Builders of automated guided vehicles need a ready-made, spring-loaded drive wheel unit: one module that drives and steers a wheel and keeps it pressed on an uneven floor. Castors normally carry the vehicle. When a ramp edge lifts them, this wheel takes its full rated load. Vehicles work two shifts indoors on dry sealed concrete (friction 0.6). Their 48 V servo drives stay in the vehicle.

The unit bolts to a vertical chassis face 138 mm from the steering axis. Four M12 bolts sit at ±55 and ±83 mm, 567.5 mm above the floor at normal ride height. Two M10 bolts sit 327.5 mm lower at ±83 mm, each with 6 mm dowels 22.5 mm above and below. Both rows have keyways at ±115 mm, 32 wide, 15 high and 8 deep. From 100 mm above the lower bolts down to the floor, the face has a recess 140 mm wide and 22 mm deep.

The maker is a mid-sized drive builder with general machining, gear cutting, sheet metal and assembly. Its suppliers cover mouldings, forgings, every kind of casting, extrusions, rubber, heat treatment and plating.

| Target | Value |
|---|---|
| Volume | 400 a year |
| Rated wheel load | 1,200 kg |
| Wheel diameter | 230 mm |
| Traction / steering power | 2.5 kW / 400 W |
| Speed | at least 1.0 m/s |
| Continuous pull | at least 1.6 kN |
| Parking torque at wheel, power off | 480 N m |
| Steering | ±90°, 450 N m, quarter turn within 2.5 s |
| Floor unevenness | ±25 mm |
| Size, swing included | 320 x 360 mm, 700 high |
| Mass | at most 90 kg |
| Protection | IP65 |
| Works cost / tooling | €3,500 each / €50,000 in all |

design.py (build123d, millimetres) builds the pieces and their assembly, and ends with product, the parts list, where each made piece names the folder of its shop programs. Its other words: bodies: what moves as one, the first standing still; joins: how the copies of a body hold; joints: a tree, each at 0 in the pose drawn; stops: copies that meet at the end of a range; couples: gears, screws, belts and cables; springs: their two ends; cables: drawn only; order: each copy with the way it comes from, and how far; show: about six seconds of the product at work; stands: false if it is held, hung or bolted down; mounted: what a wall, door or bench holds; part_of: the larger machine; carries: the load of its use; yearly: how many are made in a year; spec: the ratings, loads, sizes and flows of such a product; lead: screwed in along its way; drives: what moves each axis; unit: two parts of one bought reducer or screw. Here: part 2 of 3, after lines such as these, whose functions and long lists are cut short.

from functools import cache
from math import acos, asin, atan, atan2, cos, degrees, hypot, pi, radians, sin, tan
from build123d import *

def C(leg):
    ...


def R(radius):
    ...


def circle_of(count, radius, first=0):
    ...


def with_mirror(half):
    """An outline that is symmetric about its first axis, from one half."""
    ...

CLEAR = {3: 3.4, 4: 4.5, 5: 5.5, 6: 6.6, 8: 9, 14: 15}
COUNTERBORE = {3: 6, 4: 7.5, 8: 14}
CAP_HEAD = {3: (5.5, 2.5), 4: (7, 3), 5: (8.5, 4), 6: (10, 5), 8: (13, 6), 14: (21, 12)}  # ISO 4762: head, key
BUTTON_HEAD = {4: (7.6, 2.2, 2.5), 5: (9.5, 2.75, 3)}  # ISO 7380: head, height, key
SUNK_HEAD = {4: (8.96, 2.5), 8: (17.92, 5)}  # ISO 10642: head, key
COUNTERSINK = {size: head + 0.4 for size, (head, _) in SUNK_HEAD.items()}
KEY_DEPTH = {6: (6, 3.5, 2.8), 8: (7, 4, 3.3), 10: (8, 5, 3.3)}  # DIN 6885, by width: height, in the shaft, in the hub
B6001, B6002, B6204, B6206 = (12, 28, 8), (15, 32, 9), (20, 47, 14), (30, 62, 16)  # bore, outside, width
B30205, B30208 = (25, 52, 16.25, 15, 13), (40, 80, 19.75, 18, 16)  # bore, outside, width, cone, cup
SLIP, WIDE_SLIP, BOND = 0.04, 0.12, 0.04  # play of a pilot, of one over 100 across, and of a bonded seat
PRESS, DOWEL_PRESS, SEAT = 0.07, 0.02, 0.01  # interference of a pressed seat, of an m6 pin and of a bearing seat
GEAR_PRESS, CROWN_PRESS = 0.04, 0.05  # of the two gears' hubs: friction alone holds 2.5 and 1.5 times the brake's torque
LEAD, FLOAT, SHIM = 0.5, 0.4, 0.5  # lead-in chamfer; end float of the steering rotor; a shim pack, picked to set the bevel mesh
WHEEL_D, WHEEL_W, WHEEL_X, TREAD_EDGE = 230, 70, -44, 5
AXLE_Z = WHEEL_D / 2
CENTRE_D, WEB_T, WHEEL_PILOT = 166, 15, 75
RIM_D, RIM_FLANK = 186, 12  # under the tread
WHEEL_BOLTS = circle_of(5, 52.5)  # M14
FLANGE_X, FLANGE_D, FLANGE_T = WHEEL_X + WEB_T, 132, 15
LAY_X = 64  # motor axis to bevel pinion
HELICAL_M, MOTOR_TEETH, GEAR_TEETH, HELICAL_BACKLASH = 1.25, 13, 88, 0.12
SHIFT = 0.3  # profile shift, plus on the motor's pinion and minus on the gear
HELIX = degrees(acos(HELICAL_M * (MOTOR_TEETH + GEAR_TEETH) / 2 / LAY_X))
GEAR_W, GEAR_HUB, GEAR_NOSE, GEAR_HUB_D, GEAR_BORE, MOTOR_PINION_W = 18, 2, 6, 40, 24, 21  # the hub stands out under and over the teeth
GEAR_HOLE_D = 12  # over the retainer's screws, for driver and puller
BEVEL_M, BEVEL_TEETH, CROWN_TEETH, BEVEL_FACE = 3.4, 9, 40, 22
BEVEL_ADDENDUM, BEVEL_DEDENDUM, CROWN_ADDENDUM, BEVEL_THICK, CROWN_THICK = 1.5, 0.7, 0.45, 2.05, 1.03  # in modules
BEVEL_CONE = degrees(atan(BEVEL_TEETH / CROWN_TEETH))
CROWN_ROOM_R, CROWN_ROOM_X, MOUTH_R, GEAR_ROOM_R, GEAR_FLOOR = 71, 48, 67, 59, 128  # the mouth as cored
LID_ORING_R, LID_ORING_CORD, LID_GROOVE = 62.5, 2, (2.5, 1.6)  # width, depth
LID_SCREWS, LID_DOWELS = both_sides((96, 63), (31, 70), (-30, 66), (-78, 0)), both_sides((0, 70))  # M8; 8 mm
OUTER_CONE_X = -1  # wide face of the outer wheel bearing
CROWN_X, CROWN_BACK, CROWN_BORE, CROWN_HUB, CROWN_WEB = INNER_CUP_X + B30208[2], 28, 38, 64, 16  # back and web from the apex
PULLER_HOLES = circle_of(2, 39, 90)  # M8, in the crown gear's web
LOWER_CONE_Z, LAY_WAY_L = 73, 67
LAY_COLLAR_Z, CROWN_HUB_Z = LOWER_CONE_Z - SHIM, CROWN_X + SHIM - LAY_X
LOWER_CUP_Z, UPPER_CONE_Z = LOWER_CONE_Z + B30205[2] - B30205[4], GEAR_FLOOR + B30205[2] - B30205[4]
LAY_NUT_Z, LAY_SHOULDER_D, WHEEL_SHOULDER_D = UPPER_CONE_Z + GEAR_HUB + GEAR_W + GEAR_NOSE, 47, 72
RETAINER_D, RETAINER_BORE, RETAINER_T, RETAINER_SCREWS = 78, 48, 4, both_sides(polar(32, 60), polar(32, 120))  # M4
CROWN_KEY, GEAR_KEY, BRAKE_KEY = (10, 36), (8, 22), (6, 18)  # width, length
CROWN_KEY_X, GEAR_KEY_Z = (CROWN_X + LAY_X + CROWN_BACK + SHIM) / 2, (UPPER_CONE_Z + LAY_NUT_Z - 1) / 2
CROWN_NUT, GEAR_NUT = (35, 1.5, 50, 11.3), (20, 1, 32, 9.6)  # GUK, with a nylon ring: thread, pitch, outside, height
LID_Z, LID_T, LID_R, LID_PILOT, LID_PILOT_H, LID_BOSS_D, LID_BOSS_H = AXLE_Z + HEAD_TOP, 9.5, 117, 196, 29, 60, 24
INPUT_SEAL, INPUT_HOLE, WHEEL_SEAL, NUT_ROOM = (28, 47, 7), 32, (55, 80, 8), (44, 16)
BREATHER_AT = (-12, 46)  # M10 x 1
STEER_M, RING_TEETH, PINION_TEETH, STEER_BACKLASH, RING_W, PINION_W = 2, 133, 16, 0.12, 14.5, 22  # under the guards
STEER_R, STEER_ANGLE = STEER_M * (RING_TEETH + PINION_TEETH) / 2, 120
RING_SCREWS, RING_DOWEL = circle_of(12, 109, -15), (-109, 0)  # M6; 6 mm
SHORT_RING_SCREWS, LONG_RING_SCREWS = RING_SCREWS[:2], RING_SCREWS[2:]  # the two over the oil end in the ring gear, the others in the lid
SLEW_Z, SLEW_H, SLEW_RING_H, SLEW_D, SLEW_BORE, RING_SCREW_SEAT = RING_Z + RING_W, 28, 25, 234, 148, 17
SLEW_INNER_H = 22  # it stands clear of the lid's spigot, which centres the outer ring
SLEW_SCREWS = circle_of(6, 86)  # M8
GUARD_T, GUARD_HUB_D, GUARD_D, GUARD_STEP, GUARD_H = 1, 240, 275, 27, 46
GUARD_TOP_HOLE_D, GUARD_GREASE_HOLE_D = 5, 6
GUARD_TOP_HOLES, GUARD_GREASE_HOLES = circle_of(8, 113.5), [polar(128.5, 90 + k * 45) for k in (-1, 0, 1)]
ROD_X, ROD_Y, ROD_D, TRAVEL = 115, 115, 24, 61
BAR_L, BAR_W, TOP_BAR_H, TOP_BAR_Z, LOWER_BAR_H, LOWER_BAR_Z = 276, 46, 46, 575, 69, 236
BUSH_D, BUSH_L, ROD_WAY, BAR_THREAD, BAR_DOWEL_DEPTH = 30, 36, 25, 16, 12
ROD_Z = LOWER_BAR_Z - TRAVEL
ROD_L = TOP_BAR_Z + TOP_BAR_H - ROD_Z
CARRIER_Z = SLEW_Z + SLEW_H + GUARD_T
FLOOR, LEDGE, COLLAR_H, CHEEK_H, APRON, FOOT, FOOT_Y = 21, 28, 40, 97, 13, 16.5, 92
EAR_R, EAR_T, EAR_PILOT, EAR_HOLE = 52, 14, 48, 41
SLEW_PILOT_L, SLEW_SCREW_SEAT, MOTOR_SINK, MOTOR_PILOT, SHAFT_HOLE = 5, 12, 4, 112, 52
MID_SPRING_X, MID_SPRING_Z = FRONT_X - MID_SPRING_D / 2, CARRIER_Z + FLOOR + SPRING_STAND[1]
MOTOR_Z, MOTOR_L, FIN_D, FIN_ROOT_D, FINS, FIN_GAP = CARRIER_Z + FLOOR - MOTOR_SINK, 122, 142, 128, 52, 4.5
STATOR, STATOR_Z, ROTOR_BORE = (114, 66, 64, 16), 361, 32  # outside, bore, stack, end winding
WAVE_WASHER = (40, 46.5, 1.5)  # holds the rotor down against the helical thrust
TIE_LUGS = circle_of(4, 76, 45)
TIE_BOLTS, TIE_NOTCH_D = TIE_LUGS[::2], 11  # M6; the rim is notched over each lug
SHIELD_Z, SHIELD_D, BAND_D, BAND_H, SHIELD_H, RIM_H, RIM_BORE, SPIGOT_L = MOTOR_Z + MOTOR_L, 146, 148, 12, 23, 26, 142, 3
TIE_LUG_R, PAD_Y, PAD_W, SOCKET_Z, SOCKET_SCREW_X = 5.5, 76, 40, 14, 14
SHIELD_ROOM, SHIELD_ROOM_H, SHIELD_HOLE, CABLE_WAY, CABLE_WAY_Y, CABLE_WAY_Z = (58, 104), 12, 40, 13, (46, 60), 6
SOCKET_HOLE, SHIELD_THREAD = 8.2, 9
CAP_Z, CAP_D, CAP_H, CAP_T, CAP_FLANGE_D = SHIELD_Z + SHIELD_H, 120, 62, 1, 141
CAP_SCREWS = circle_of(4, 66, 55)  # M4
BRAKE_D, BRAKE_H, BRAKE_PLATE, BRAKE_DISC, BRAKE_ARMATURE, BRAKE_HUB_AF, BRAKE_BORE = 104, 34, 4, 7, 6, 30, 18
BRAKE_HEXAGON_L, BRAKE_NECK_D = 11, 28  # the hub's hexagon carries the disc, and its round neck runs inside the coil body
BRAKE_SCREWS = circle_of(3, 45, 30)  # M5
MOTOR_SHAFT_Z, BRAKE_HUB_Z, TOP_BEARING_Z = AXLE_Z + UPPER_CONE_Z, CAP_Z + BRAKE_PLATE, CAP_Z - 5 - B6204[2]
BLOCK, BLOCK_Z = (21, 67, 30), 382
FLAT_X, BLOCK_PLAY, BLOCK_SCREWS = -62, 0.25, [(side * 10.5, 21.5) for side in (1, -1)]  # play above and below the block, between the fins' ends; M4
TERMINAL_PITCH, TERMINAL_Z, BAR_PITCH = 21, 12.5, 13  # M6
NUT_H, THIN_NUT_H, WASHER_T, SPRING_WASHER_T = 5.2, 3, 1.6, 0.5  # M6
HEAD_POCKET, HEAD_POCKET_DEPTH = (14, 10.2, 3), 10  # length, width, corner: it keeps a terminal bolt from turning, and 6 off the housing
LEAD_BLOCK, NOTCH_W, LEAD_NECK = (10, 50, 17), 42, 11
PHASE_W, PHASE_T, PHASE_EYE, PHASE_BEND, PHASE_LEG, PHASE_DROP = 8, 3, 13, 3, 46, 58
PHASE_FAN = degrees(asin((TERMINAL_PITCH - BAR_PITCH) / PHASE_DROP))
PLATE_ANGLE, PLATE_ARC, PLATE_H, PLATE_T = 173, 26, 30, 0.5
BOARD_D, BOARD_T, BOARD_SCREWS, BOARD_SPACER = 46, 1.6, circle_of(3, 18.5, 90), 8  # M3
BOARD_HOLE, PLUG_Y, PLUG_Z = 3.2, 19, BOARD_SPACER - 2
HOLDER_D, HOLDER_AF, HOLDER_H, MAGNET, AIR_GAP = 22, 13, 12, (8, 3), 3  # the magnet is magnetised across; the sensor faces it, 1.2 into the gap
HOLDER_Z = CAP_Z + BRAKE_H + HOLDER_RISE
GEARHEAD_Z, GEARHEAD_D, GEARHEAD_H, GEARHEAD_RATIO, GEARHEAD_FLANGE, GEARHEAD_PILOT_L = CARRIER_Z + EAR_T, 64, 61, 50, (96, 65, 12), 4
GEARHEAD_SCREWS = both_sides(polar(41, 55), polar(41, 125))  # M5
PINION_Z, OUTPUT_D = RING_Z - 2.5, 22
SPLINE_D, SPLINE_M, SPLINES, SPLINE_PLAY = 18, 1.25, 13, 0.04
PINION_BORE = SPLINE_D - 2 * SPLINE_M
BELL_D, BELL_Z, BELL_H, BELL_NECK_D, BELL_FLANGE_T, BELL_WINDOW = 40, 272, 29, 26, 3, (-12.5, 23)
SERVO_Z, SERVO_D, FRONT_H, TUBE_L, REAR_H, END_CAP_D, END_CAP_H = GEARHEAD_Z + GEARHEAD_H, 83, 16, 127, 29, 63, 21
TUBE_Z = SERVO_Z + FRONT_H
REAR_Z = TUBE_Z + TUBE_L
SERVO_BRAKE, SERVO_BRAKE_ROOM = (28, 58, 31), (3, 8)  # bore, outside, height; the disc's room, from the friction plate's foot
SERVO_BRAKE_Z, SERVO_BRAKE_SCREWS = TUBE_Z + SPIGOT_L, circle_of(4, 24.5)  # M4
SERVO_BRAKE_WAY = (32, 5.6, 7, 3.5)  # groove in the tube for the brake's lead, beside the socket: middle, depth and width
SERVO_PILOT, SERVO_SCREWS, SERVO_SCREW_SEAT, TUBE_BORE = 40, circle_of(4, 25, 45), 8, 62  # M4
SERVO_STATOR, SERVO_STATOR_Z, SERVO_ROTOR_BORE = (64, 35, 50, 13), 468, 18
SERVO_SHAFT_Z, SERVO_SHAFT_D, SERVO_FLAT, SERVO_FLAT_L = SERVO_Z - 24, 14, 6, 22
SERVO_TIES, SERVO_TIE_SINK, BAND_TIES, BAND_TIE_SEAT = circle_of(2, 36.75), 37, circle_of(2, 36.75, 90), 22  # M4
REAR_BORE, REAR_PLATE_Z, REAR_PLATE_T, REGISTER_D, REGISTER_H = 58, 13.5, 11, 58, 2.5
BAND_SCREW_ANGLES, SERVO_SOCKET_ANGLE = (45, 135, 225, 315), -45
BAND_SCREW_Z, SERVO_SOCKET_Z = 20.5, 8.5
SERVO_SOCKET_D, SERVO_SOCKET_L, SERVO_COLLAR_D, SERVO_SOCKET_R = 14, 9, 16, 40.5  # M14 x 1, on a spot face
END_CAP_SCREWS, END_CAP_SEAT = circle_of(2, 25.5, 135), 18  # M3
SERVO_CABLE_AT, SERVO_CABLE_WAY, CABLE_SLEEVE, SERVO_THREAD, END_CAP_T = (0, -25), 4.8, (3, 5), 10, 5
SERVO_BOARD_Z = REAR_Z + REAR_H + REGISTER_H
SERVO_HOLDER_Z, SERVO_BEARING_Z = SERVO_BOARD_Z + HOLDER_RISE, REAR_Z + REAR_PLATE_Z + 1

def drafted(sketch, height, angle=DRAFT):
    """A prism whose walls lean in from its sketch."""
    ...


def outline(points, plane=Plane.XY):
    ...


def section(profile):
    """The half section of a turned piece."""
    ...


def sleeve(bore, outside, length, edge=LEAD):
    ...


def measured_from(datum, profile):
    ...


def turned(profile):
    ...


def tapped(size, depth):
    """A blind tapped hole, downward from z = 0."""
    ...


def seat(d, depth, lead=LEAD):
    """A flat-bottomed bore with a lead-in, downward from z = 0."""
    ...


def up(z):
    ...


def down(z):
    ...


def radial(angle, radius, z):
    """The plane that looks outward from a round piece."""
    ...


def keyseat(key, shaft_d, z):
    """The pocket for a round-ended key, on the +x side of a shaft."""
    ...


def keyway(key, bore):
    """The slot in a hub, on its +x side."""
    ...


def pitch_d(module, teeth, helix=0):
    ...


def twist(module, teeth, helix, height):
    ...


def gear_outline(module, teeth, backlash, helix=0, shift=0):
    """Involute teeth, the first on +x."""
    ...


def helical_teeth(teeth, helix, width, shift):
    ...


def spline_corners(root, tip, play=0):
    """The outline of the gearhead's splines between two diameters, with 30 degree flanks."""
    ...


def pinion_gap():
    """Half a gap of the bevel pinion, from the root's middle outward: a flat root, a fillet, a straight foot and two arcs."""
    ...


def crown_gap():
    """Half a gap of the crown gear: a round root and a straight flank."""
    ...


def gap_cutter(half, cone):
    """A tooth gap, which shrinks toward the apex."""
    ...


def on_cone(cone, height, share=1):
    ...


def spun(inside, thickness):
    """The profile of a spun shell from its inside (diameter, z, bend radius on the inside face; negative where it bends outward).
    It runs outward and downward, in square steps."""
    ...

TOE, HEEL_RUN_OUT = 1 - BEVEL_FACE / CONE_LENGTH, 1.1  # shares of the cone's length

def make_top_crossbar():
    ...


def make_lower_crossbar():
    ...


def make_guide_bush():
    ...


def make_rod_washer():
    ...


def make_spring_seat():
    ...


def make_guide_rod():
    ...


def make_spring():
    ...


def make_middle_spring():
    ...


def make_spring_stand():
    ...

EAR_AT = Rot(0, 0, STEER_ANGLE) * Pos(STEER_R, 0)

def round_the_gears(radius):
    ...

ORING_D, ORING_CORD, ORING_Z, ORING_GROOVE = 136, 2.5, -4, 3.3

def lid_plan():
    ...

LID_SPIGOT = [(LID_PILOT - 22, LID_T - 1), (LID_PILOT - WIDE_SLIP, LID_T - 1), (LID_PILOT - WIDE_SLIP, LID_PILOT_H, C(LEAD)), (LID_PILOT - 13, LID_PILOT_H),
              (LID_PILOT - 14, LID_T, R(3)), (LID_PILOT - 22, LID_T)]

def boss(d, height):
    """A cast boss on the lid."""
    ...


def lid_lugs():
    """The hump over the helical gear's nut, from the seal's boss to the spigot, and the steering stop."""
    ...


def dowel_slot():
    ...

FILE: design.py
def make_gearbox_lid():
    with BuildPart() as lid:
        add(drafted(lid_plan(), LID_T))
        revolve(section(LID_SPIGOT), Axis.Z)
        add(boss(LID_BOSS_D, LID_BOSS_H))
        add(lid_lugs())
        with Locations(up(LID_BOSS_H)):
            add(seat(INPUT_SEAL[1], INPUT_SEAL[2]), mode=Mode.SUBTRACT)
            Hole(INPUT_HOLE / 2)
        with Locations(up(LID_T)):
            with Locations(*LID_SCREWS):
                CounterSinkHole(CLEAR[8] / 2, COUNTERSINK[8] / 2, LID_T, 90)
            with Locations(*LONG_RING_SCREWS):
                Hole(6 / 2)
            with Locations(RING_DOWEL):
                Hole((6 - DOWEL_PRESS) / 2)
            with Locations(LID_DOWELS[0]):
                Hole(8 / 2)
            with Locations(BREATHER_AT):
                Hole(10 / 2)
        extrude(dowel_slot(), LID_T, mode=Mode.SUBTRACT)
        with Locations((LAY_X, 0)):  # room for the helical gear's hub and nut
            Cylinder(NUT_ROOM[0] / 2, 2 * NUT_ROOM[1], mode=Mode.SUBTRACT)
    return lid.part


# ================================================================ traction gearing and wheel
RELIEF_DEPTH, RELIEF_W = 1.2, 2.5


def relieved_thread(size, start, end):
    """A shaft's threaded end, with a relief at its shoulder."""
    root = size - 2 * RELIEF_DEPTH
    return [(root, start), (root, start + RELIEF_W), (size, start + RELIEF_W), (size, end, C(1)), (0, end)]


WHEEL_THREAD_X, WHEEL_END_X = LAY_X + CROWN_BACK - 1, LAY_X + CROWN_BACK + 14
PILOT_L, DISH_D, DISH_DEPTH = 6, 34, 1.5
CROWN_SEAT, GEAR_SEAT = CROWN_BORE + CROWN_PRESS, GEAR_BORE + GEAR_PRESS
CROWN_RECESS_D, CROWN_RECESS = B30208[0] + 1, 2.5  # the bearings' seat runs on into the hub, and centres the shims
WHEEL_SHAFT = measured_from(FLANGE_X, [
    (0, FLANGE_X - PILOT_L + DISH_DEPTH), (DISH_D, FLANGE_X - PILOT_L + DISH_DEPTH), (DISH_D + 2 * DISH_DEPTH, FLANGE_X - PILOT_L),
    (WHEEL_PILOT - SLIP, FLANGE_X - PILOT_L, C(1)), (WHEEL_PILOT - SLIP, FLANGE_X),
    (FLANGE_D, FLANGE_X, C(1)), (FLANGE_D, FLANGE_X + FLANGE_T, C(1)), (WHEEL_SEAL[0], FLANGE_X + FLANGE_T, R(3)), (WHEEL_SEAL[0], OUTER_CONE_X, C(1)),
    (B30208[0] + SEAT, OUTER_CONE_X), (B30208[0] + SEAT, CROWN_X + 1), (CROWN_SEAT, CROWN_X + 2),
    (CROWN_SEAT, WHEEL_THREAD_X, C(LEAD))] + relieved_thread(CROWN_NUT[0], WHEEL_THREAD_X, WHEEL_END_X))
RIM = [(CENTRE_D, 0), (CENTRE_D, RIM_FLANK - 4), (RIM_D, RIM_FLANK + 4), (RIM_D, WHEEL_W - RIM_FLANK - 4), (CENTRE_D, WHEEL_W - RIM_FLANK + 4), (CENTRE_D, WHEEL_W)]
WHEEL_CENTRE = [(WHEEL_PILOT, 0, C(1)), *RIM, (CENTRE_D - 17, WHEEL_W), (CENTRE_D - 21, WEB_T, R(5)), (WHEEL_PILOT, WEB_T, C(1))]
TREAD = [*RIM, (WHEEL_D, WHEEL_W, R(TREAD_EDGE)), (WHEEL_D, 0, R(TREAD_EDGE))]
BEVEL_HEAD_D, GEAR_THREAD_Z = 39, LAY_NUT_Z - 1  # the head has no neck: the gaps run out through its back, above the shank
BEVEL_TOE = on_cone(BEVEL_CONE, BEVEL_ADDENDUM, TOE)
BEVEL_PINION = [(0, BEVEL_TOE[1]), BEVEL_TOE, (BEVEL_HEAD_D, BEVEL_TOE[1] * BEVEL_HEAD_D / BEVEL_TOE[0]), (BEVEL_HEAD_D, LAY_COLLAR_Z),
                (B30205[0] + SEAT, LAY_COLLAR_Z), (B30205[0] + SEAT, UPPER_CONE_Z - 1), (GEAR_SEAT, UPPER_CONE_Z - LEAD),
                (GEAR_SEAT, GEAR_THREAD_Z, C(LEAD))] + relieved_thread(GEAR_NUT[0], GEAR_THREAD_Z, LAY_NUT_Z + 11.5)
CROWN_TOE, CROWN_HEEL = on_cone(90 - BEVEL_CONE, CROWN_ADDENDUM, TOE), on_cone(90 - BEVEL_CONE, CROWN_ADDENDUM)
CROWN_BLANK = [(CROWN_RECESS_D, CROWN_HUB_Z), (CROWN_HUB, CROWN_HUB_Z, C(1)), (CROWN_HUB, CROWN_TOE[1]), CROWN_TOE, CROWN_HEEL, (CROWN_HEEL[0], CROWN_BACK, C(1)),
               (CROWN_BORE, CROWN_BACK, C(1)), (CROWN_BORE, CROWN_HUB_Z + CROWN_RECESS, C(LEAD)), (CROWN_RECESS_D, CROWN_HUB_Z + CROWN_RECESS)]
GEAR_D, GEAR_TOP = pitch_d(HELICAL_M, GEAR_TEETH, HELIX) + 2 * (1 - SHIFT) * HELICAL_M, GEAR_W + GEAR_NOSE
GEAR_BLANK = [(GEAR_BORE, -GEAR_HUB, C(LEAD)), (GEAR_HUB_D, -GEAR_HUB), (GEAR_HUB_D, 0), (GEAR_D, 0), (GEAR_D, GEAR_W), (GEAR_HUB_D, GEAR_W),
              (GEAR_HUB_D, GEAR_TOP, C(LEAD)), (GEAR_BORE, GEAR_TOP, C(LEAD))]
# The spacers are faced to suit their bearings: the nuts then give 0.03 of preload, and the retainer grips the cups.
WHEEL_SPACER = sleeve(B30208[0] + 0.2, 48, CROWN_X - OUTER_CONE_X - 2 * B30208[3])
CONE_SPACER = sleeve(B30205[0] + 0.2, 31, UPPER_CONE_Z - LOWER_CONE_Z - 2 * B30205[3])
CUP_SPACER = sleeve(46, B30205[1] - 0.2, GEAR_FLOOR - LOWER_CUP_Z - 2 * B30205[4])


def make_wheel_shaft():
    with BuildPart() as shaft:
        revolve(section(WHEEL_SHAFT), Axis.Z)
        with Locations(*WHEEL_BOLTS):
            Hole(14 / 2)
        add(keyseat(CROWN_KEY, CROWN_BORE, CROWN_KEY_X - FLANGE_X), mode=Mode.SUBTRACT)
    return shaft.part


def make_wheel_centre():
    with BuildPart() as centre:
        revolve(section(WHEEL_CENTRE), Axis.Z)
        with Locations(*WHEEL_BOLTS):
            Hole(CLEAR[14] / 2)
    return centre.part


def make_tread():  # polyurethane rubber (AU) of 93 Shore A, pressed and cured instead of poured
    return turned(TREAD)


def make_bevel_pinion():
    with BuildPart() as pinion:
        revolve(section(BEVEL_PINION), Axis.Z)
        with PolarLocations(0, BEVEL_TEETH, 180 / BEVEL_TEETH):
            add(gap_cutter(pinion_gap(), BEVEL_CONE), mode=Mode.SUBTRACT)
        add(keyseat(GEAR_KEY, GEAR_BORE, GEAR_KEY_Z), mode=Mode.SUBTRACT)
    return pinion.part


def make_crown_gear():
    with BuildPart() as crown:
        revolve(section(CROWN_BLANK), Axis.Z)
        revolve(section([(CROWN_HUB, 0), (CROWN_TOE[0], 0), (CROWN_TOE[0], CROWN_WEB), (CROWN_HUB, CROWN_WEB)]), Axis.Z, mode=Mode.SUBTRACT)
        with PolarLocations(0, CROWN_TEETH):
            add(gap_cutter(crown_gap(), 90 - BEVEL_CONE), mode=Mode.SUBTRACT)
        extrude(keyway(CROWN_KEY, CROWN_BORE), 2 * CROWN_BACK, both=True, mode=Mode.SUBTRACT)
        with Locations(*PULLER_HOLES):
            Hole(8 / 2)
    return crown.part


def make_helical_gear():
    with BuildPart() as gear:
        add(helical_teeth(GEAR_TEETH, -HELIX, GEAR_W, -SHIFT))
        Hole(GEAR_HUB_D / 2 - 1)
        revolve(section([corner for corner in GEAR_BLANK if corner[0] <= GEAR_HUB_D]), Axis.Z)
        with Locations(*RETAINER_SCREWS):
            Hole(GEAR_HOLE_D / 2)
        extrude(keyway(GEAR_KEY, GEAR_BORE), 2 * GEAR_W, both=True, mode=Mode.SUBTRACT)
    return gear.part


def make_wheel_spacer():
    return turned(WHEEL_SPACER)


def make_cone_spacer():
    return turned(CONE_SPACER)


def make_cup_spacer():
    return turned(CUP_SPACER)


def make_bearing_retainer():
    with BuildPart() as retainer:
        with BuildSketch():
            Circle(RETAINER_D / 2)
            Circle(RETAINER_BORE / 2, mode=Mode.SUBTRACT)
        extrude(amount=RETAINER_T)
        with Locations(*[(x, y, RETAINER_T) for x, y in RETAINER_SCREWS]):
            CounterSinkHole(CLEAR[4] / 2, COUNTERSINK[4] / 2, RETAINER_T, 90)
    return retainer.part


# ================================================================ steering ring
GUARD_INSIDE = [(SLEW_BORE + 1, -GUARD_T, 0), (GUARD_HUB_D - 2 * GUARD_T, -GUARD_T, 2), (GUARD_HUB_D - 2 * GUARD_T, -GUARD_STEP - GUARD_T, -3),
                (GUARD_D - 2 * GUARD_T, -GUARD_STEP - GUARD_T, 2), (GUARD_D - 2 * GUARD_T, -GUARD_H, 0)]
RING_D, PINION_D = STEER_M * (RING_TEETH + 2), STEER_M * (PINION_TEETH + 2)
RING_BLANK = [(LID_PILOT, 0, C(1)), (RING_D, 0), (RING_D, RING_W), (LID_PILOT, RING_W)]
PINION_BLANK = sleeve(PINION_BORE, PINION_D, PINION_W)
HUB_SPLINES = spline_corners(PINION_BORE - 0.2, SPLINE_D + 0.1)
SHAFT_SPLINES = spline_corners(PINION_BORE - 0.25, SPLINE_D - 0.25, SPLINE_PLAY)
BELL_TOP = GEARHEAD_Z - GEARHEAD_PILOT_L - BELL_Z
PINION_GUARD = [(BELL_D - 2, 0), (BELL_D, 0), (BELL_D, BELL_H), (BELL_NECK_D, BELL_H), (BELL_NECK_D, BELL_TOP - BELL_FLANGE_T),
                (EAR_PILOT + PRESS, BELL_TOP - BELL_FLANGE_T), (EAR_PILOT + PRESS, BELL_TOP), (BELL_NECK_D - 3, BELL_TOP), (BELL_NECK_D - 3, BELL_H - 2), (BELL_D - 2, BELL_H - 2)]


def make_ring_gear():
    with BuildPart() as ring:
        extrude(gear_outline(STEER_M, RING_TEETH, STEER_BACKLASH), RING_W)
        with Locations(down(0)):
            add(seat(LID_PILOT, RING_W, 1), mode=Mode.SUBTRACT)
        with Locations(*LONG_RING_SCREWS):
            Hole(CLEAR[6] / 2)
        with Locations(*SHORT_RING_SCREWS, RING_DOWEL):
            Hole(6 / 2)
    return ring.part


def make_ring_guard():
    with BuildPart() as guard:
        revolve(section(spun(GUARD_INSIDE, GUARD_T)), Axis.Z)
        with Locations(*SLEW_SCREWS):
            Hole(CLEAR[8] / 2)
        with Locations(*GUARD_TOP_HOLES):
            Hole(GUARD_TOP_HOLE_D / 2)
        with Locations(*GUARD_GREASE_HOLES):
            Hole(GUARD_GREASE_HOLE_D / 2)
        with Locations(EAR_AT):
            Hole(EAR_HOLE / 2)
    return guard.part


def make_steering_pinion():
    with BuildPart() as pinion:
        extrude(gear_outline(STEER_M, PINION_TEETH, STEER_BACKLASH), PINION_W)
        revolve(section(sleeve(PINION_BORE, PINION_D + 0.02, PINION_W)), Axis.Z, mode=Mode.INTERSECT)
        extrude(outline(HUB_SPLINES), PINION_W, mode=Mode.SUBTRACT)
    return pinion.part


def make_pinion_guard():
    with BuildPart() as guard:
        revolve(section(PINION_GUARD), Axis.Z)
        with Locations((BELL_WINDOW[0], 0, 0)):
            Box(BELL_D, BELL_D, BELL_WINDOW[1], align=(Align.MAX, Align.CENTER, Align.MIN), mode=Mode.SUBTRACT)
    return guard.part


# ================================================================ traction motor
MOTOR_PINION_D = pitch_d(HELICAL_M, MOTOR_TEETH, HELIX) + 2 * (1 + SHIFT) * HELICAL_M
MOTOR_NECK, NECK_ROUND = 14, 2
SEAL_LAND_Z, BEARING_Z = LID_Z + LID_BOSS_H - INPUT_SEAL[2] - 2, CARRIER_Z + FLOOR - B6206[2]
MOTOR_SHAFT = measured_from(MOTOR_SHAFT_Z, [
    (0, MOTOR_SHAFT_Z), (MOTOR_PINION_D, MOTOR_SHAFT_Z), (MOTOR_PINION_D, MOTOR_SHAFT_Z + MOTOR_PINION_W), (MOTOR_NECK, MOTOR_SHAFT_Z + MOTOR_PINION_W),
    (MOTOR_NECK, SEAL_LAND_Z - 5, R(NECK_ROUND)), (INPUT_SEAL[0], SEAL_LAND_Z), (INPUT_SEAL[0], BEARING_Z - 2), (B6206[0] + SEAT, BEARING_Z - 1),
    (B6206[0] + SEAT, CARRIER_Z + FLOOR), (38, CARRIER_Z + FLOOR), (38, STATOR_Z), (ROTOR_BORE - BOND, STATOR_Z),
    (ROTOR_BORE - BOND, STATOR_Z + STATOR[2] + 1, C(1)), (26, STATOR_Z + STATOR[2] + 1), (26, TOP_BEARING_Z), (B6204[0] + SEAT, TOP_BEARING_Z),
    (B6204[0] + SEAT, BRAKE_HUB_Z, C(0.3)), (BRAKE_BORE - SLIP / 2, BRAKE_HUB_Z), (BRAKE_BORE - SLIP / 2, HOLDER_Z - 0.5, C(LEAD)), (0, HOLDER_Z - 0.5)])
BRAKE_KEY_Z, HOLDER_THREAD = (BRAKE_HUB_Z + HOLDER_Z) / 2, 11
MOTOR_BORE = [(MOTOR_PILOT + 1, 0), (MOTOR_PILOT, LEAD), (MOTOR_PILOT, STATOR_Z - MOTOR_Z), (STATOR[0] + BOND, STATOR_Z - MOTOR_Z),
              (STATOR[0] + BOND, MOTOR_L - LEAD), (STATOR[0] + BOND + 2 * LEAD, MOTOR_L)]
CAP_INSIDE = [(0, CAP_H - CAP_T, 0), (CAP_D - 2 * CAP_T, CAP_H - CAP_T, 2), (CAP_D - 2 * CAP_T, 0, -3), (CAP_FLANGE_D, 0, 0)]
HOLDER_STUD, HOLDER_RELIEF, HOLDER_FLANGE_T, HOLDER_NOSE, MAGNET_SEAT = 9, (4.6, 2), 4, HOLDER_AF + 1.5, MAGNET[0] + 0.05
MAGNET_HOLDER = [(0, -HOLDER_STUD), (6, -HOLDER_STUD, C(0.7)), (6, -HOLDER_RELIEF[1]), (HOLDER_RELIEF[0], -HOLDER_RELIEF[1]), (HOLDER_RELIEF[0], 0),
                 (HOLDER_D, 0), (HOLDER_D, HOLDER_FLANGE_T), (HOLDER_NOSE, HOLDER_FLANGE_T), (HOLDER_NOSE, HOLDER_H, C(LEAD)),
                 (MAGNET_SEAT, HOLDER_H), (MAGNET_SEAT, HOLDER_H - MAGNET[1]), (0, HOLDER_H - MAGNET[1])]


def make_motor_shaft():
    with BuildPart() as shaft:
        revolve(section([(0, MOTOR_PINION_W)] + MOTOR_SHAFT[3:]), Axis.Z)
        add(helical_teeth(MOTOR_TEETH, HELIX, MOTOR_PINION_W, SHIFT))
        add(keyseat(BRAKE_KEY, BRAKE_BORE, BRAKE_KEY_Z - MOTOR_SHAFT_Z), mode=Mode.SUBTRACT)
        with Locations(up(MOTOR_SHAFT[-1][1])):
            add(tapped(6, HOLDER_THREAD), mode=Mode.SUBTRACT)
    return shaft.part


def fin_section():
    with BuildSketch() as fins:
        Circle(FIN_D / 2)
        with PolarLocations(FIN_ROOT_D / 2 + FIN_GAP * 2, FINS, 180 / FINS):
            SlotOverall(FIN_GAP * 4, FIN_GAP, mode=Mode.SUBTRACT)
    return fins.sketch


def make_motor_housing():
    with BuildPart() as housing:
        extrude(fin_section(), MOTOR_L)
        revolve(section([(0, 0)] + MOTOR_BORE + [(0, MOTOR_L)]), Axis.Z, mode=Mode.SUBTRACT)
        for z, height in ((BLOCK_Z - MOTOR_Z - BLOCK_PLAY, BLOCK[2] + 2 * BLOCK_PLAY), (MOTOR_L - LEAD_BLOCK[2], LEAD_BLOCK[2])):  # flats for the two insulating blocks
            with Locations((FLAT_X, 0, z)):
                Box(FIN_D, FIN_D, height, align=(Align.MAX, Align.CENTER, Align.MIN), mode=Mode.SUBTRACT)
        with Locations((0, 0, MOTOR_L)):
            Box(FIN_D, NOTCH_W, LEAD_BLOCK[2], align=(Align.MAX, Align.CENTER, Align.MAX), mode=Mode.SUBTRACT)
        with Locations(*[radial(180, -FLAT_X, BLOCK_Z - MOTOR_Z) * Pos(y, z) for y, z in BLOCK_SCREWS]):
            Hole(4 / 2, 12)
    return housing.part


def shield_plan(d, lugs=False):
    with BuildSketch() as plan:
        Circle(d / 2)
        Rectangle(PAD_W, PAD_Y, align=(Align.CENTER, Align.MIN))
        if lugs:
            with Locations(*TIE_LUGS):
                Circle(TIE_LUG_R)
        fillet([v for v in plan.vertices() if abs(hypot(v.X, v.Y) - d / 2) < 0.01 and abs(v.Y) > 1], 3.5)
    return plan.sketch


def spigot_plan():
    """The shield's spigot stops short of the lead block."""
    with BuildSketch() as plan:
        Circle((STATOR[0] + BOND - WIDE_SLIP) / 2)
        Circle(SHIELD_ROOM[1] / 2, mode=Mode.SUBTRACT)
        split(bisect_by=Plane.YZ.offset(FLAT_X + LEAD_NECK + 10))
    return plan.sketch


def cable_way_plan():
    with BuildSketch() as plan:
        SlotCenterPoint((0, sum(CABLE_WAY_Y) / 2), (0, CABLE_WAY_Y[1]), CABLE_WAY)
    return plan.sketch


def make_motor_shield():
    with BuildPart() as shield:
        extrude(shield_plan(BAND_D, lugs=True), BAND_H)
        extrude(shield_plan(SHIELD_D), RIM_H)
        extrude(spigot_plan(), -SPIGOT_L)
        with BuildSketch(up(SHIELD_H)):
            Circle(RIM_BORE / 2)
        extrude(amount=RIM_H, mode=Mode.SUBTRACT)
        with BuildSketch():
            Circle(SHIELD_ROOM[1] / 2)
            Circle(SHIELD_ROOM[0] / 2, mode=Mode.SUBTRACT)
        extrude(amount=SHIELD_ROOM_H, mode=Mode.SUBTRACT)
        with Locations(down(0)):
            add(seat(B6204[1], TOP_BEARING_Z + B6204[2] + WAVE_WASHER[2] - SHIELD_Z), mode=Mode.SUBTRACT)
        Hole(SHIELD_HOLE / 2)
        extrude(up(CABLE_WAY_Z) * cable_way_plan(), RIM_H, mode=Mode.SUBTRACT)
        with Locations(*[(x, y, RIM_H) for x, y in TIE_LUGS]):
            Hole(TIE_NOTCH_D / 2, RIM_H - BAND_H)
        with Locations(*TIE_BOLTS):
            Hole(CLEAR[6] / 2)
        with Locations(up(SHIELD_H)):
            with Locations(*BRAKE_SCREWS):
                Hole(5 / 2, SHIELD_H - SHIELD_ROOM_H)
            with Locations(*CAP_SCREWS):
                add(tapped(4, SHIELD_THREAD), mode=Mode.SUBTRACT)
        with Locations(radial(90, PAD_Y, SOCKET_Z)):
            Hole(SOCKET_HOLE / 2, PAD_Y - CABLE_WAY_Y[1])
            with Locations((SOCKET_SCREW_X, 0), (-SOCKET_SCREW_X, 0)):
                add(tapped(4, SHIELD_THREAD), mode=Mode.SUBTRACT)
    return shield.part


def make_motor_cap():
    with BuildPart() as cap:
        revolve(section(spun(CAP_INSIDE, CAP_T)), Axis.Z)
        with Locations(*CAP_SCREWS):
            Hole(CLEAR[4] / 2)
    return cap.part


TERMINALS = [(k * TERMINAL_PITCH, TERMINAL_Z) for k in (-1, 0, 1)]
BLOCK_SCREW_SEAT, TERMINAL_HOLE = 11, 6.2


def make_terminal_block():
    """z points away from the motor, y upward."""
    with BuildPart() as block:
        Box(BLOCK[1], BLOCK[2], BLOCK[0], align=(Align.CENTER, Align.MIN, Align.MIN))
        with BuildSketch():
            with Locations(*TERMINALS):
                RectangleRounded(*HEAD_POCKET)
        extrude(amount=HEAD_POCKET_DEPTH, mode=Mode.SUBTRACT)
        with Locations(up(BLOCK[0])):
            with Locations(*TERMINALS):
                Hole(TERMINAL_HOLE / 2)
            with Locations(*BLOCK_SCREWS):
                CounterBoreHole(CLEAR[4] / 2, COUNTERBORE[4] / 2, BLOCK[0] - BLOCK_SCREW_SEAT)
    return block.part


def phase_places(z):
    """The three bars fan out from the lead block to the terminals; on the plane of the blocks, with y = 0 at that height."""
    return [Pos(k * TERMINAL_PITCH, BLOCK_Z + TERMINAL_Z - z) * Rot(0, 0, k * PHASE_FAN) for k in (-1, 0, 1)]


def lead_block_plan():
    """Seen from above: head, neck in the housing's notch, and a rib behind the wall."""
    head, neck = LEAD_BLOCK[1] / 2, NOTCH_W / 2 - 0.1
    return [(LEAD_BLOCK[0], head), (0, head), (0, neck), (-LEAD_NECK, neck), (-LEAD_NECK, head), (-LEAD_NECK - 4, head)]


def phase_slots():
    with BuildSketch() as slots:
        with Locations(*[place * Pos(0, PHASE_DROP) for place in phase_places(SHIELD_Z - LEAD_BLOCK[2])]):
            RectangleRounded(PHASE_W + 3.2, PHASE_T + 0.2, 1.55)
    return slots.sketch


def make_lead_block():
    """z points away from the motor, y upward."""
    with BuildPart() as block:
        extrude(outline(with_mirror(lead_block_plan()), Plane.ZX), LEAD_BLOCK[2])
        extrude(phase_slots(), 2 * LEAD_NECK, both=True, mode=Mode.SUBTRACT)
    return block.part


def make_phase_bar():
    """Its eye lies on z = 0; the leg at its top points to -z."""
    top = PHASE_DROP + PHASE_T / 2
    side = [(0, 0), (0, PHASE_T), (top, PHASE_T, R(PHASE_BEND + PHASE_T)), (top, PHASE_T - PHASE_LEG), (top - PHASE_T, PHASE_T - PHASE_LEG), (top - PHASE_T, 0, R(PHASE_BEND))]
    with BuildPart() as bar:
        extrude(outline(side, Plane.YZ), PHASE_W / 2, both=True)
        Cylinder(PHASE_EYE / 2, PHASE_T, align=(Align.CENTER, Align.CENTER, Align.MIN))
        Hole(CLEAR[6] / 2)
    return bar.part


def make_rating_plate():
    with BuildPart() as plate:
        revolve(section([(FIN_D, 0), (FIN_D + 2 * PLATE_T, 0), (FIN_D + 2 * PLATE_T, PLATE_H), (FIN_D, PLATE_H)]), Axis.Z, PLATE_ARC)
    return plate.part


def make_magnet_holder():
    with BuildPart() as holder:
        revolve(section(MAGNET_HOLDER), Axis.Z)
        with BuildSketch(up(HOLDER_FLANGE_T)):  # a socket spanner passes over this hexagon into the brake or the band
            Circle(HOLDER_D / 2)
            RegularPolygon(HOLDER_AF / 2, 6, major_radius=False, mode=Mode.SUBTRACT)
        extrude(amount=HOLDER_H, mode=Mode.SUBTRACT)
    return holder.part


def make_encoder_board():
    with BuildPart() as board:
        with BuildSketch():
            Circle(BOARD_D / 2)
            with Locations(*BOARD_SCREWS):
                Circle(BOARD_HOLE / 2, mode=Mode.SUBTRACT)
        extrude(amount=BOARD_T)
    return board.part


# ================================================================ steering motor
FRONT_SHIELD = [(26, -SPIGOT_L), (SERVO_PILOT - SLIP, -SPIGOT_L, C(LEAD)), (SERVO_PILOT - SLIP, 0), (SERVO_D, 0, C(LEAD)), (SERVO_D, FRONT_H, C(LEAD)),
                (TUBE_BORE - SLIP, FRONT_H), (TUBE_BORE - SLIP, FRONT_H + SPIGOT_L, C(LEAD)), (B6002[1], FRONT_H + SPIGOT_L, C(LEAD)),
                (B6002[1], FRONT_H - B6002[2]), (26, FRONT_H - B6002[2])]
SERVO_TUBE = [(TUBE_BORE, 0, C(LEAD)), (SERVO_D, 0), (SERVO_D, TUBE_L), (SERVO_STATOR[0] + BOND, TUBE_L, C(LEAD)),
              (SERVO_STATOR[0] + BOND, SERVO_STATOR_Z - TUBE_Z), (TUBE_BORE, SERVO_STATOR_Z - TUBE_Z)]
REAR_BAND = [(REAR_BORE, -SPIGOT_L, C(LEAD)), (SERVO_STATOR[0] - SLIP, -SPIGOT_L, C(LEAD)), (SERVO_STATOR[0] - SLIP, 0), (SERVO_D, 0, C(LEAD)), (SERVO_D, REAR_H, C(1)),
             (REGISTER_D - 0.1, REAR_H), (REGISTER_D - 0.1, REAR_H + REGISTER_H, C(0.3)), (28, REAR_H + REGISTER_H),
             (28, REAR_PLATE_Z + REAR_PLATE_T), (REAR_BORE, REAR_PLATE_Z + REAR_PLATE_T)]
PLATE_SEAT = SERVO_BEARING_Z + B6001[2] + FLOAT - REAR_Z - REAR_PLATE_Z
BEARING_PLATE = [(B6001[1], 0, C(LEAD)), (REAR_BORE - SLIP, 0, C(LEAD)), (REAR_BORE - SLIP, REAR_PLATE_T, C(1)), (23, REAR_PLATE_T), (23, PLATE_SEAT), (B6001[1], PLATE_SEAT)]
END_CAP = [(REGISTER_D, 0, C(0.3)), (END_CAP_D, 0), (END_CAP_D, END_CAP_H, C(LEAD)), (0, END_CAP_H), (0, END_CAP_H - END_CAP_T), (REGISTER_D, END_CAP_H - END_CAP_T)]
SERVO_SHAFT = measured_from(SERVO_SHAFT_Z, [
    (0, SERVO_SHAFT_Z), (SERVO_SHAFT_D - SLIP / 2, SERVO_SHAFT_Z, C(LEAD)), (SERVO_SHAFT_D - SLIP / 2, SERVO_Z + 5), (B6002[0] + SEAT, SERVO_Z + 6),
    (B6002[0] + SEAT, TUBE_Z), (20, TUBE_Z), (20, SERVO_STATOR_Z), (SERVO_ROTOR_BORE - BOND, SERVO_STATOR_Z),
    (SERVO_ROTOR_BORE - BOND, SERVO_STATOR_Z + SERVO_STATOR[2] + 1, C(LEAD)), (16, SERVO_STATOR_Z + SERVO_STATOR[2] + 1), (16, SERVO_BEARING_Z),
    (B6001[0] + SEAT, SERVO_BEARING_Z), (B6001[0] + SEAT, SERVO_HOLDER_Z, C(LEAD)), (0, SERVO_HOLDER_Z)])

def make_steering_shield():
    with BuildPart() as shield:
        revolve(section(FRONT_SHIELD), Axis.Z)
        with Locations(*[(x, y, FRONT_H + SPIGOT_L) for x, y in SERVO_SCREWS]):
            CounterBoreHole(CLEAR[4] / 2, COUNTERBORE[4] / 2, FRONT_H + SPIGOT_L - SERVO_SCREW_SEAT)
        with Locations(*SERVO_TIES):
            Hole(4 / 2)
        with Locations(up(FRONT_H + SPIGOT_L)):
            with Locations(*SERVO_BRAKE_SCREWS):
                add(tapped(4, SERVO_THREAD), mode=Mode.SUBTRACT)
    return shield.part


def make_steering_tube():
    with BuildPart() as tube:
        revolve(section(SERVO_TUBE), Axis.Z)
        way_x, way_y, way_depth, way_w = SERVO_BRAKE_WAY
        with Locations(Rot(0, 0, SERVO_SOCKET_ANGLE) * Pos(way_x, way_y, TUBE_L / 2)):
            Box(way_depth, way_w, TUBE_L + 2, mode=Mode.SUBTRACT)
        with Locations(up(TUBE_L)):
            with Locations(*SERVO_TIES):
                CounterBoreHole(CLEAR[4] / 2, COUNTERBORE[4] / 2, SERVO_TIE_SINK, TUBE_L)
            with Locations(*BAND_TIES):
                add(tapped(4, SERVO_THREAD), mode=Mode.SUBTRACT)
    return tube.part


def make_steering_band():
    with BuildPart() as band:
        revolve(section(REAR_BAND), Axis.Z)
        with Locations(*[(x, y, REAR_H) for x, y in BAND_TIES]):
            CounterBoreHole(CLEAR[4] / 2, COUNTERBORE[4] / 2, REAR_H - BAND_TIE_SEAT)
        with Locations(up(REAR_H + REGISTER_H)):
            with Locations(*BOARD_SCREWS, *END_CAP_SCREWS):
                Hole(3 / 2, REAR_PLATE_T)
            with Locations(SERVO_CABLE_AT):
                Hole(SERVO_CABLE_WAY / 2, REAR_PLATE_T)
        with Locations(*[radial(angle, SERVO_D / 2, BAND_SCREW_Z) for angle in BAND_SCREW_ANGLES]):
            Hole(CLEAR[4] / 2, 16)
        with Locations(radial(SERVO_SOCKET_ANGLE, SERVO_D / 2, SERVO_SOCKET_Z)):
            CounterBoreHole(SERVO_SOCKET_D / 2, SERVO_COLLAR_D / 2, SERVO_D / 2 - SERVO_SOCKET_R, 16)
    return band.part


def make_bearing_plate():
    with BuildPart() as plate:
        revolve(section(BEARING_PLATE), Axis.Z)
        with Locations(SERVO_CABLE_AT):
            Hole(SERVO_CABLE_WAY / 2)
        with Locations(*[radial(angle, REAR_BORE / 2, BAND_SCREW_Z - REAR_PLATE_Z) for angle in BAND_SCREW_ANGLES]):
            add(tapped(4, SERVO_THREAD - 1), mode=Mode.SUBTRACT)
    return plate.part


def make_steering_cap():
    with BuildPart() as cap:
        revolve(section(END_CAP), Axis.Z)
        with Locations(*[(x, y, END_CAP_H) for x, y in END_CAP_SCREWS]):
            CounterBoreHole(CLEAR[3] / 2, COUNTERBORE[3] / 2, END_CAP_H - END_CAP_SEAT, 6)
    return cap.part


def make_steering_shaft():
    with BuildPart() as shaft:
        revolve(section(SERVO_SHAFT), Axis.Z)
        with Locations((SERVO_FLAT, 0, 0)):
            Box(SERVO_SHAFT_D, SERVO_SHAFT_D, SERVO_FLAT_L, align=(Align.MIN, Align.CENTER, Align.MIN), mode=Mode.SUBTRACT)
        with Locations(up(SERVO_SHAFT[-1][1])):
            add(tapped(6, HOLDER_THREAD), mode=Mode.SUBTRACT)
    return shaft.part


# ================================================================ bought parts
def hexagon(flats, z=0):
    return outline(circle_of(6, flats / 2 / cos(pi / 6)), up(z))


def with_socket(profile, key, top, depth):
    with BuildPart() as screw:
        revolve(section(profile), Axis.Z)
        extrude(hexagon(key, top), -depth, mode=Mode.SUBTRACT)
    return screw.part


def shank(d, length):
    return [(0, -length), (d, -length, C(min(0.6, 0.12 * d)))]


@cache
def cap_screw(d, length):
    head, key = CAP_HEAD[d]
    return with_socket(shank(d, length) + [(d, 0), (head, 0), (head, d, C(d / 10)), (0, d)], key, d, 0.55 * d)


@cache
def button_screw(d, length):
    head, height, key = BUTTON_HEAD[d]
    return with_socket(shank(d, length) + [(d, 0), (head, 0), (head, 0.15 * height), (0.8 * head, 0.65 * height), (0.45 * head, height), (0, height)], key, height, 0.6 * height)


@cache
def sunk_screw(d, length):
    head, key = SUNK_HEAD[d]
    return with_socket(shank(d, length) + [(d, (d - head) / 2), (head, 0), (0, 0)], key, 0, 0.4 * d)


def make_terminal_bolt():
    with BuildPart() as bolt:
        revolve(section(shank(6, 35) + [(6, 0), (0, 0)]), Axis.Z)
        extrude(hexagon(10), 4)
    return bolt.part


def terminal_nut(height):
    with BuildPart() as nut:
        extrude(hexagon(10), height)
        Hole(6 / 2)
    return nut.part


@cache
def ring(bore, outside, height):
    return turned([(bore, 0), (outside, 0), (outside, height), (bore, height)])


def rotor(bore, outside, stack):
    return turned(sleeve(bore, outside, stack))


@cache
def dowel(d, length):
    return turned([(0, 0), (d, 0, C(d / 10)), (d, length, C(d / 10)), (0, length)])


def parallel_key(key):
    with BuildPart() as piece:
        with BuildSketch():
            SlotOverall(key[1], key[0], rotation=90)
        extrude(amount=KEY_DEPTH[key[0]][0])
    return piece.part


def lock_nut(size, pitch, outside, height):
    with BuildPart() as nut:
        revolve(section(sleeve(size, outside, height)), Axis.Z)
        with PolarLocations(outside / 2, 4):
            Box(4, 5, 2 * height, mode=Mode.SUBTRACT)
    return nut.part


def ball_bearing(bore, outside, width):
    """Inner ring, with the row of balls drawn as a rib, and outer ring."""
    def race(play):
        parting, middle = bore + 0.32 * (outside - bore) + play, width / 2
        return [(parting, 0), (parting, middle - 0.6), (parting + 1.2, middle), (parting, middle + 0.6), (parting, width)]
    return turned([(bore, width, C(0.3)), (bore, 0, C(0.3))] + race(0)), turned([(outside, width, C(0.3)), (outside, 0, C(0.3))] + race(0.1))


def taper_bearing(bore, outside, width, cone, cup):
    """Cone with its rollers, wide face on z = 0, and cup."""
    race = lambda z: outside - 0.16 * (outside - bore) - 0.4 * z
    return (turned([(bore, 0, C(1)), (race(width - cup) - 2, 0), (race(width - cup), width - cup), (race(cone), cone), (bore, cone)]),
            turned([(race(width - cup) + 0.1, width - cup), (outside, width - cup), (outside, width, C(1)), (race(width) + 0.1, width)]))


def lip_seal(shaft, outside, width):
    """The lip looks to +z."""
    return turned([(shaft + 1, 0), (outside, 0), (outside, width), (outside - 4, width), (outside - 4, 2), (shaft + 5, 2), (shaft + 5, width - 1), (shaft, width - 1), (shaft, width - 3), (shaft + 1, width - 4)])


def make_cover_oring():
    with BuildPart() as oring:
        Torus((ORING_D + ORING_CORD) / 2, ORING_CORD / 2)
    return oring.part


def make_drain_plug():
    return with_socket(shank(14, 12) + [(14, 0), (19, 0), (19, 3, C(0.5)), (0, 3)], 6, 3, 5)


def make_lid_oring():
    with BuildPart() as oring:
        extrude(round_the_gears(LID_ORING_R + LID_ORING_CORD / 2) - round_the_gears(LID_ORING_R - LID_ORING_CORD / 2), LID_ORING_CORD)
        fillet([edge for edge in oring.edges() if edge.bounding_box().size.Z < 0.01], LID_ORING_CORD / 2 - 0.02)
    return oring.part


def make_level_screw():
    return with_socket(shank(10, 8) + [(10, 0), (0, 0)], 5, 0, 4)


def make_breather():
    with BuildPart() as breather:
        revolve(section(shank(10, 8) + [(10, 0), (10, 5), (12, 5), (12, 12, R(3)), (0, 12)]), Axis.Z)
        extrude(hexagon(13), 5)
    return breather.part


def make_slewing_outer_ring():
    with BuildPart() as outer:
        revolve(section(sleeve(LID_PILOT, SLEW_D, SLEW_RING_H)), Axis.Z)
        with Locations(*[(x, y, SLEW_RING_H) for x, y in RING_SCREWS]):
            CounterBoreHole(CLEAR[6] / 2, 11 / 2, SLEW_RING_H - RING_SCREW_SEAT)
        with Locations(RING_DOWEL):
            Hole(6 / 2)
        revolve(section(slew_race(0.05)), Axis.Z, mode=Mode.SUBTRACT)
    return outer.part


def slew_race(play):
    """The row of balls, drawn as one rib of the inner ring."""
    middle = SLEW_H / 2
    return [(LID_PILOT - 2, middle - 5 - play), (LID_PILOT + 8 + 2 * play, middle), (LID_PILOT - 2, middle + 5 + play)]


def make_slewing_inner_ring():
    with BuildPart() as inner:
        revolve(section(measured_from(SLEW_INNER_H - SLEW_H, sleeve(SLEW_BORE, LID_PILOT - 0.2, SLEW_INNER_H))), Axis.Z)
        revolve(section(slew_race(0)), Axis.Z)
        with Locations(*SLEW_SCREWS):
            Hole(8 / 2)
    return inner.part


def stator(outside, bore, stack, winding):
    """Laminated stack from z = 0, with both end windings."""
    a, b, r = bore + 4, outside - 6, R(winding / 3)
    return turned([(bore, 0), (a, 0), (a, -winding, r), (b, -winding, r), (b, 0), (outside, 0, C(0.3)), (outside, stack), (b, stack),
                   (b, stack + winding, r), (a, stack + winding, r), (a, stack), (bore, stack)])


def make_brake_magnet():
    """Coil body on three sleeves over the friction plate."""
    coil_z = BRAKE_PLATE + BRAKE_DISC + BRAKE_ARMATURE + 0.3
    with BuildPart() as magnet:
        add(ring(44, BRAKE_D, BRAKE_PLATE))
        revolve(section([(30, coil_z), (BRAKE_D, coil_z), (BRAKE_D, BRAKE_H, C(1)), (30, BRAKE_H)]), Axis.Z)
        with BuildSketch():
            with Locations(*BRAKE_SCREWS):
                Circle(4.5)
        extrude(amount=BRAKE_H)
        with Locations(*BRAKE_SCREWS):
            Hole(CLEAR[5] / 2)
        with Locations(*[(-x, -y, BRAKE_H) for x, y in BOARD_SCREWS]):
            Hole(3 / 2, 9)
    return magnet.part


def make_brake_pressure_plate():
    with BuildPart() as plate:
        add(ring(44, BRAKE_D, BRAKE_ARMATURE))
        with Locations(*BRAKE_SCREWS):
            Hole(4.55)
    return plate.part


def make_brake_disc():
    with BuildPart() as disc:
        Cylinder(39, BRAKE_DISC - 0.1, align=(Align.CENTER, Align.CENTER, Align.MIN))
        extrude(hexagon(BRAKE_HUB_AF + 0.1), BRAKE_DISC, mode=Mode.SUBTRACT)
    return disc.part


def make_brake_hub():
    with BuildPart() as hub:
        extrude(hexagon(BRAKE_HUB_AF), BRAKE_HEXAGON_L)
        Cylinder(BRAKE_NECK_D / 2, HOLDER_Z - BRAKE_HUB_Z, align=(Align.CENTER, Align.CENTER, Align.MIN))
        Hole(BRAKE_BORE / 2)
        extrude(keyway(BRAKE_KEY, BRAKE_BORE), HOLDER_Z - BRAKE_HUB_Z, mode=Mode.SUBTRACT)
    return hub.part


def make_steering_brake_magnet():
    """Friction plate and coil body, with the pressure plate, on four sleeves."""
    bore, outside, height = SERVO_BRAKE
    plate, coil_z = SERVO_BRAKE_ROOM
    with BuildPart() as magnet:
        add(ring(bore, outside, plate))
        add(Pos(0, 0, coil_z) * ring(bore, outside, height - coil_z))
        with BuildSketch():
            with Locations(*SERVO_BRAKE_SCREWS):
                Circle(4)
        extrude(amount=height)
        with Locations(*SERVO_BRAKE_SCREWS):
            Hole(CLEAR[4] / 2)
    return magnet.part


def make_steering_brake_disc():
    """Drawn in one with its hub."""
    low, high = SERVO_BRAKE_ROOM[0] + 0.05, SERVO_BRAKE_ROOM[1] - 0.05
    return turned([(20 + BOND, low), (40, low), (40, high), (26, high), (26, 14), (20 + BOND, 14)])


def make_signal_socket():
    with BuildPart() as socket:
        with BuildSketch():
            add(outline([(0, 11, R(8)), (-SOCKET_SCREW_X - 12, 0, R(4.5)), (0, -11, R(8)), (SOCKET_SCREW_X + 12, 0, R(4.5))]))
            with Locations((SOCKET_SCREW_X, 0), (-SOCKET_SCREW_X, 0)):
                Circle(CLEAR[4] / 2, mode=Mode.SUBTRACT)
        extrude(amount=2)
        revolve(section([(0, -8), (8, -8), (8, 13), (6, 13), (6, 6), (0, 6)]), Axis.Z)
    return socket.part


def make_servo_socket():
    with BuildPart() as socket:
        revolve(section([(0, -SERVO_SOCKET_L), (SERVO_SOCKET_D, -SERVO_SOCKET_L), (SERVO_SOCKET_D, 0), (SERVO_COLLAR_D - 0.2, 0), (SERVO_COLLAR_D - 0.2, 3.5, C(LEAD)),
                         (13, 3.5), (13, 9), (11, 9), (11, 4), (0, 4)]), Axis.Z)
        with PolarLocations(SERVO_SOCKET_D / 2, 2):  # spanner flats
            with Locations((0, 0, 1)):
                Box(2, SERVO_COLLAR_D, 3, align=(Align.MIN, Align.CENTER, Align.MIN), mode=Mode.SUBTRACT)
    return socket.part


GEARHEAD_SPLIT = SERVO_SHAFT_Z - GEARHEAD_Z - 4  # between the output's and the input's parts


def make_gearhead_case():
    with BuildPart() as case:
        with BuildSketch():
            Circle(GEARHEAD_FLANGE[0] / 2)
            Rectangle(GEARHEAD_FLANGE[1], GEARHEAD_FLANGE[0] + 2, mode=Mode.INTERSECT)
        extrude(amount=GEARHEAD_FLANGE[2])
        revolve(section([(0, -GEARHEAD_PILOT_L), (EAR_PILOT - SLIP, -GEARHEAD_PILOT_L, C(LEAD)), (EAR_PILOT - SLIP, 0), (GEARHEAD_D, 0), (GEARHEAD_D, GEARHEAD_H), (0, GEARHEAD_H)]), Axis.Z)
        revolve(section([(0, -5), (OUTPUT_D + 0.1, -5), (OUTPUT_D + 0.1, 20), (46.1, 20), (46.1, GEARHEAD_SPLIT + 5.05), (26.1, GEARHEAD_SPLIT + 5.05), (26.1, GEARHEAD_H), (0, GEARHEAD_H)]), Axis.Z, mode=Mode.SUBTRACT)
        with Locations(*GEARHEAD_SCREWS):
            Hole(CLEAR[5] / 2)
        with Locations(up(GEARHEAD_H)):
            add(seat(SERVO_PILOT, SPIGOT_L + 1), mode=Mode.SUBTRACT)
            with Locations(*SERVO_SCREWS):
                Hole(4 / 2, 10)
    return case.part


def make_gearhead_output():
    end, shoulder = PINION_Z + 0.5 - GEARHEAD_Z, PINION_Z + PINION_W - GEARHEAD_Z
    with BuildPart() as shaft:
        revolve(section([(0, shoulder), (OUTPUT_D, shoulder), (OUTPUT_D, 20.05), (46, 20.05), (46, GEARHEAD_SPLIT - 0.05), (0, GEARHEAD_SPLIT - 0.05)]), Axis.Z)
        extrude(outline(SHAFT_SPLINES, up(end)), shoulder - end)
        with Locations(down(end)):
            Hole(5 / 2, 16)
    return shaft.part


def make_gearhead_input():
    with BuildPart() as hub:
        Cylinder(13, GEARHEAD_H - SPIGOT_L - 1.5 - GEARHEAD_SPLIT, align=(Align.CENTER, Align.CENTER, Align.MIN))
        Cylinder(23, 5, align=(Align.CENTER, Align.CENTER, Align.MIN))
        with BuildSketch(up(3)):
            Circle(SERVO_SHAFT_D / 2)
            split(bisect_by=Plane.YZ.offset(SERVO_FLAT + 0.02), keep=Keep.BOTTOM)
        extrude(amount=GEARHEAD_H, mode=Mode.SUBTRACT)
    return hub.part


# ================================================================ places
def axle(x, way=1):
    """On the wheel's axis at x, z along +x or -x, the piece's x downward."""
    return Plane((x, 0, AXLE_Z), (0, 0, -1), (way, 0, 0)).location


def lay(z):
    """On the bevel pinion's axis, z above the axle."""
    return Pos(LAY_X, 0, AXLE_Z + z)


def steer(z):
    """On the steering motor's axis, x pointing away from the ring."""
    return EAR_AT * Pos(0, 0, z)


def block_face(z):
    """On the motor housing's flats, looking outward."""
    return radial(180, -FLAT_X, z).location


def in_keyseat(key, shaft_d, z):
    return radial(0, shaft_d / 2 - KEY_DEPTH[key[0]][1], z).location


FLIP = Rot(180, 0, 0)
RODS = [Pos(ROD_X, side * ROD_Y) for side in (-1, 1)]
PINION_TURN = Rot(0, 0, 180 - 180 / PINION_TEETH + STEER_ANGLE * RING_TEETH / PINION_TEETH)
ROTOR_TURN = Rot(0, 0, 180 / MOTOR_TEETH - twist(HELICAL_M, MOTOR_TEETH, HELIX, GEAR_HUB))
BOARD_PLACES = [Pos(0, 0, CAP_Z + BRAKE_H) * Rot(0, 0, 180), steer(SERVO_BOARD_Z)]
HOLDER_PLACES = [Pos(0, 0, HOLDER_Z), steer(SERVO_HOLDER_Z)]
SOCKET_AT = radial(90, PAD_Y, SHIELD_Z + SOCKET_Z).location
SERVO_SOCKET_AT = steer(REAR_Z) * radial(SERVO_SOCKET_ANGLE, SERVO_SOCKET_R, SERVO_SOCKET_Z).location
# Each bar is clamped between two nuts, and the vehicle's lug between the second nut and the washer: no contact force passes through the block.
TERMINAL_PLACES = [block_face(BLOCK_Z) * Pos(x, y, BLOCK[0]) for x, y in TERMINALS]
LUG_SEAT = THIN_NUT_H + PHASE_T + NUT_H

if __name__ == "__main__":
    bush, rod, rod_washer, spring_seat, spring = make_guide_bush(), make_guide_rod(), make_rod_washer(), make_spring_seat(), make_spring()
    phase_bar, rating_plate, holder, board = make_phase_bar(), make_rating_plate(), make_magnet_holder(), make_encoder_board()
    terminal_bolt, full_nut, thin_nut = make_terminal_bolt(), terminal_nut(NUT_H), terminal_nut(THIN_NUT_H)
    wheel_cone, wheel_cup = taper_bearing(*B30208)
    lay_cone, lay_cup = taper_bearing(*B30205)
    (lower_inner, lower_outer), (upper_inner, upper_outer) = ball_bearing(*B6206), ball_bearing(*B6204)
    (front_inner, front_outer), (rear_inner, rear_outer) = ball_bearing(*B6002), ball_bearing(*B6001)
    rod_ends = [place * end for end in (Pos(0, 0, ROD_Z + ROD_L), Pos(0, 0, ROD_Z) * FLIP) for place in RODS]
    wheel_bearings, lay_bearings = [axle(OUTER_CONE_X), axle(CROWN_X, -1)], [lay(LOWER_CONE_Z), lay(UPPER_CONE_Z) * FLIP]
    assembly = Compound(children=[
        Pos(ROD_X, 0, LOWER_BAR_Z) * make_lower_crossbar(),  # Lower crossbar-1
        Pos(ROD_X, 0, TOP_BAR_Z) * make_top_crossbar(),  # Top crossbar-1
        *[place * Pos(0, 0, top - BUSH_L) * bush for top in (LOWER_BAR_Z + LOWER_BAR_H, TOP_BAR_Z + TOP_BAR_H) for place in RODS],  # Guide bush
        Pos(MID_SPRING_X, 0, MID_SPRING_Z) * make_middle_spring(),  # Middle spring-1
        Pos(MID_SPRING_X, 0, CARRIER_Z + FLOOR) * make_spring_stand(),  # Spring stand-1
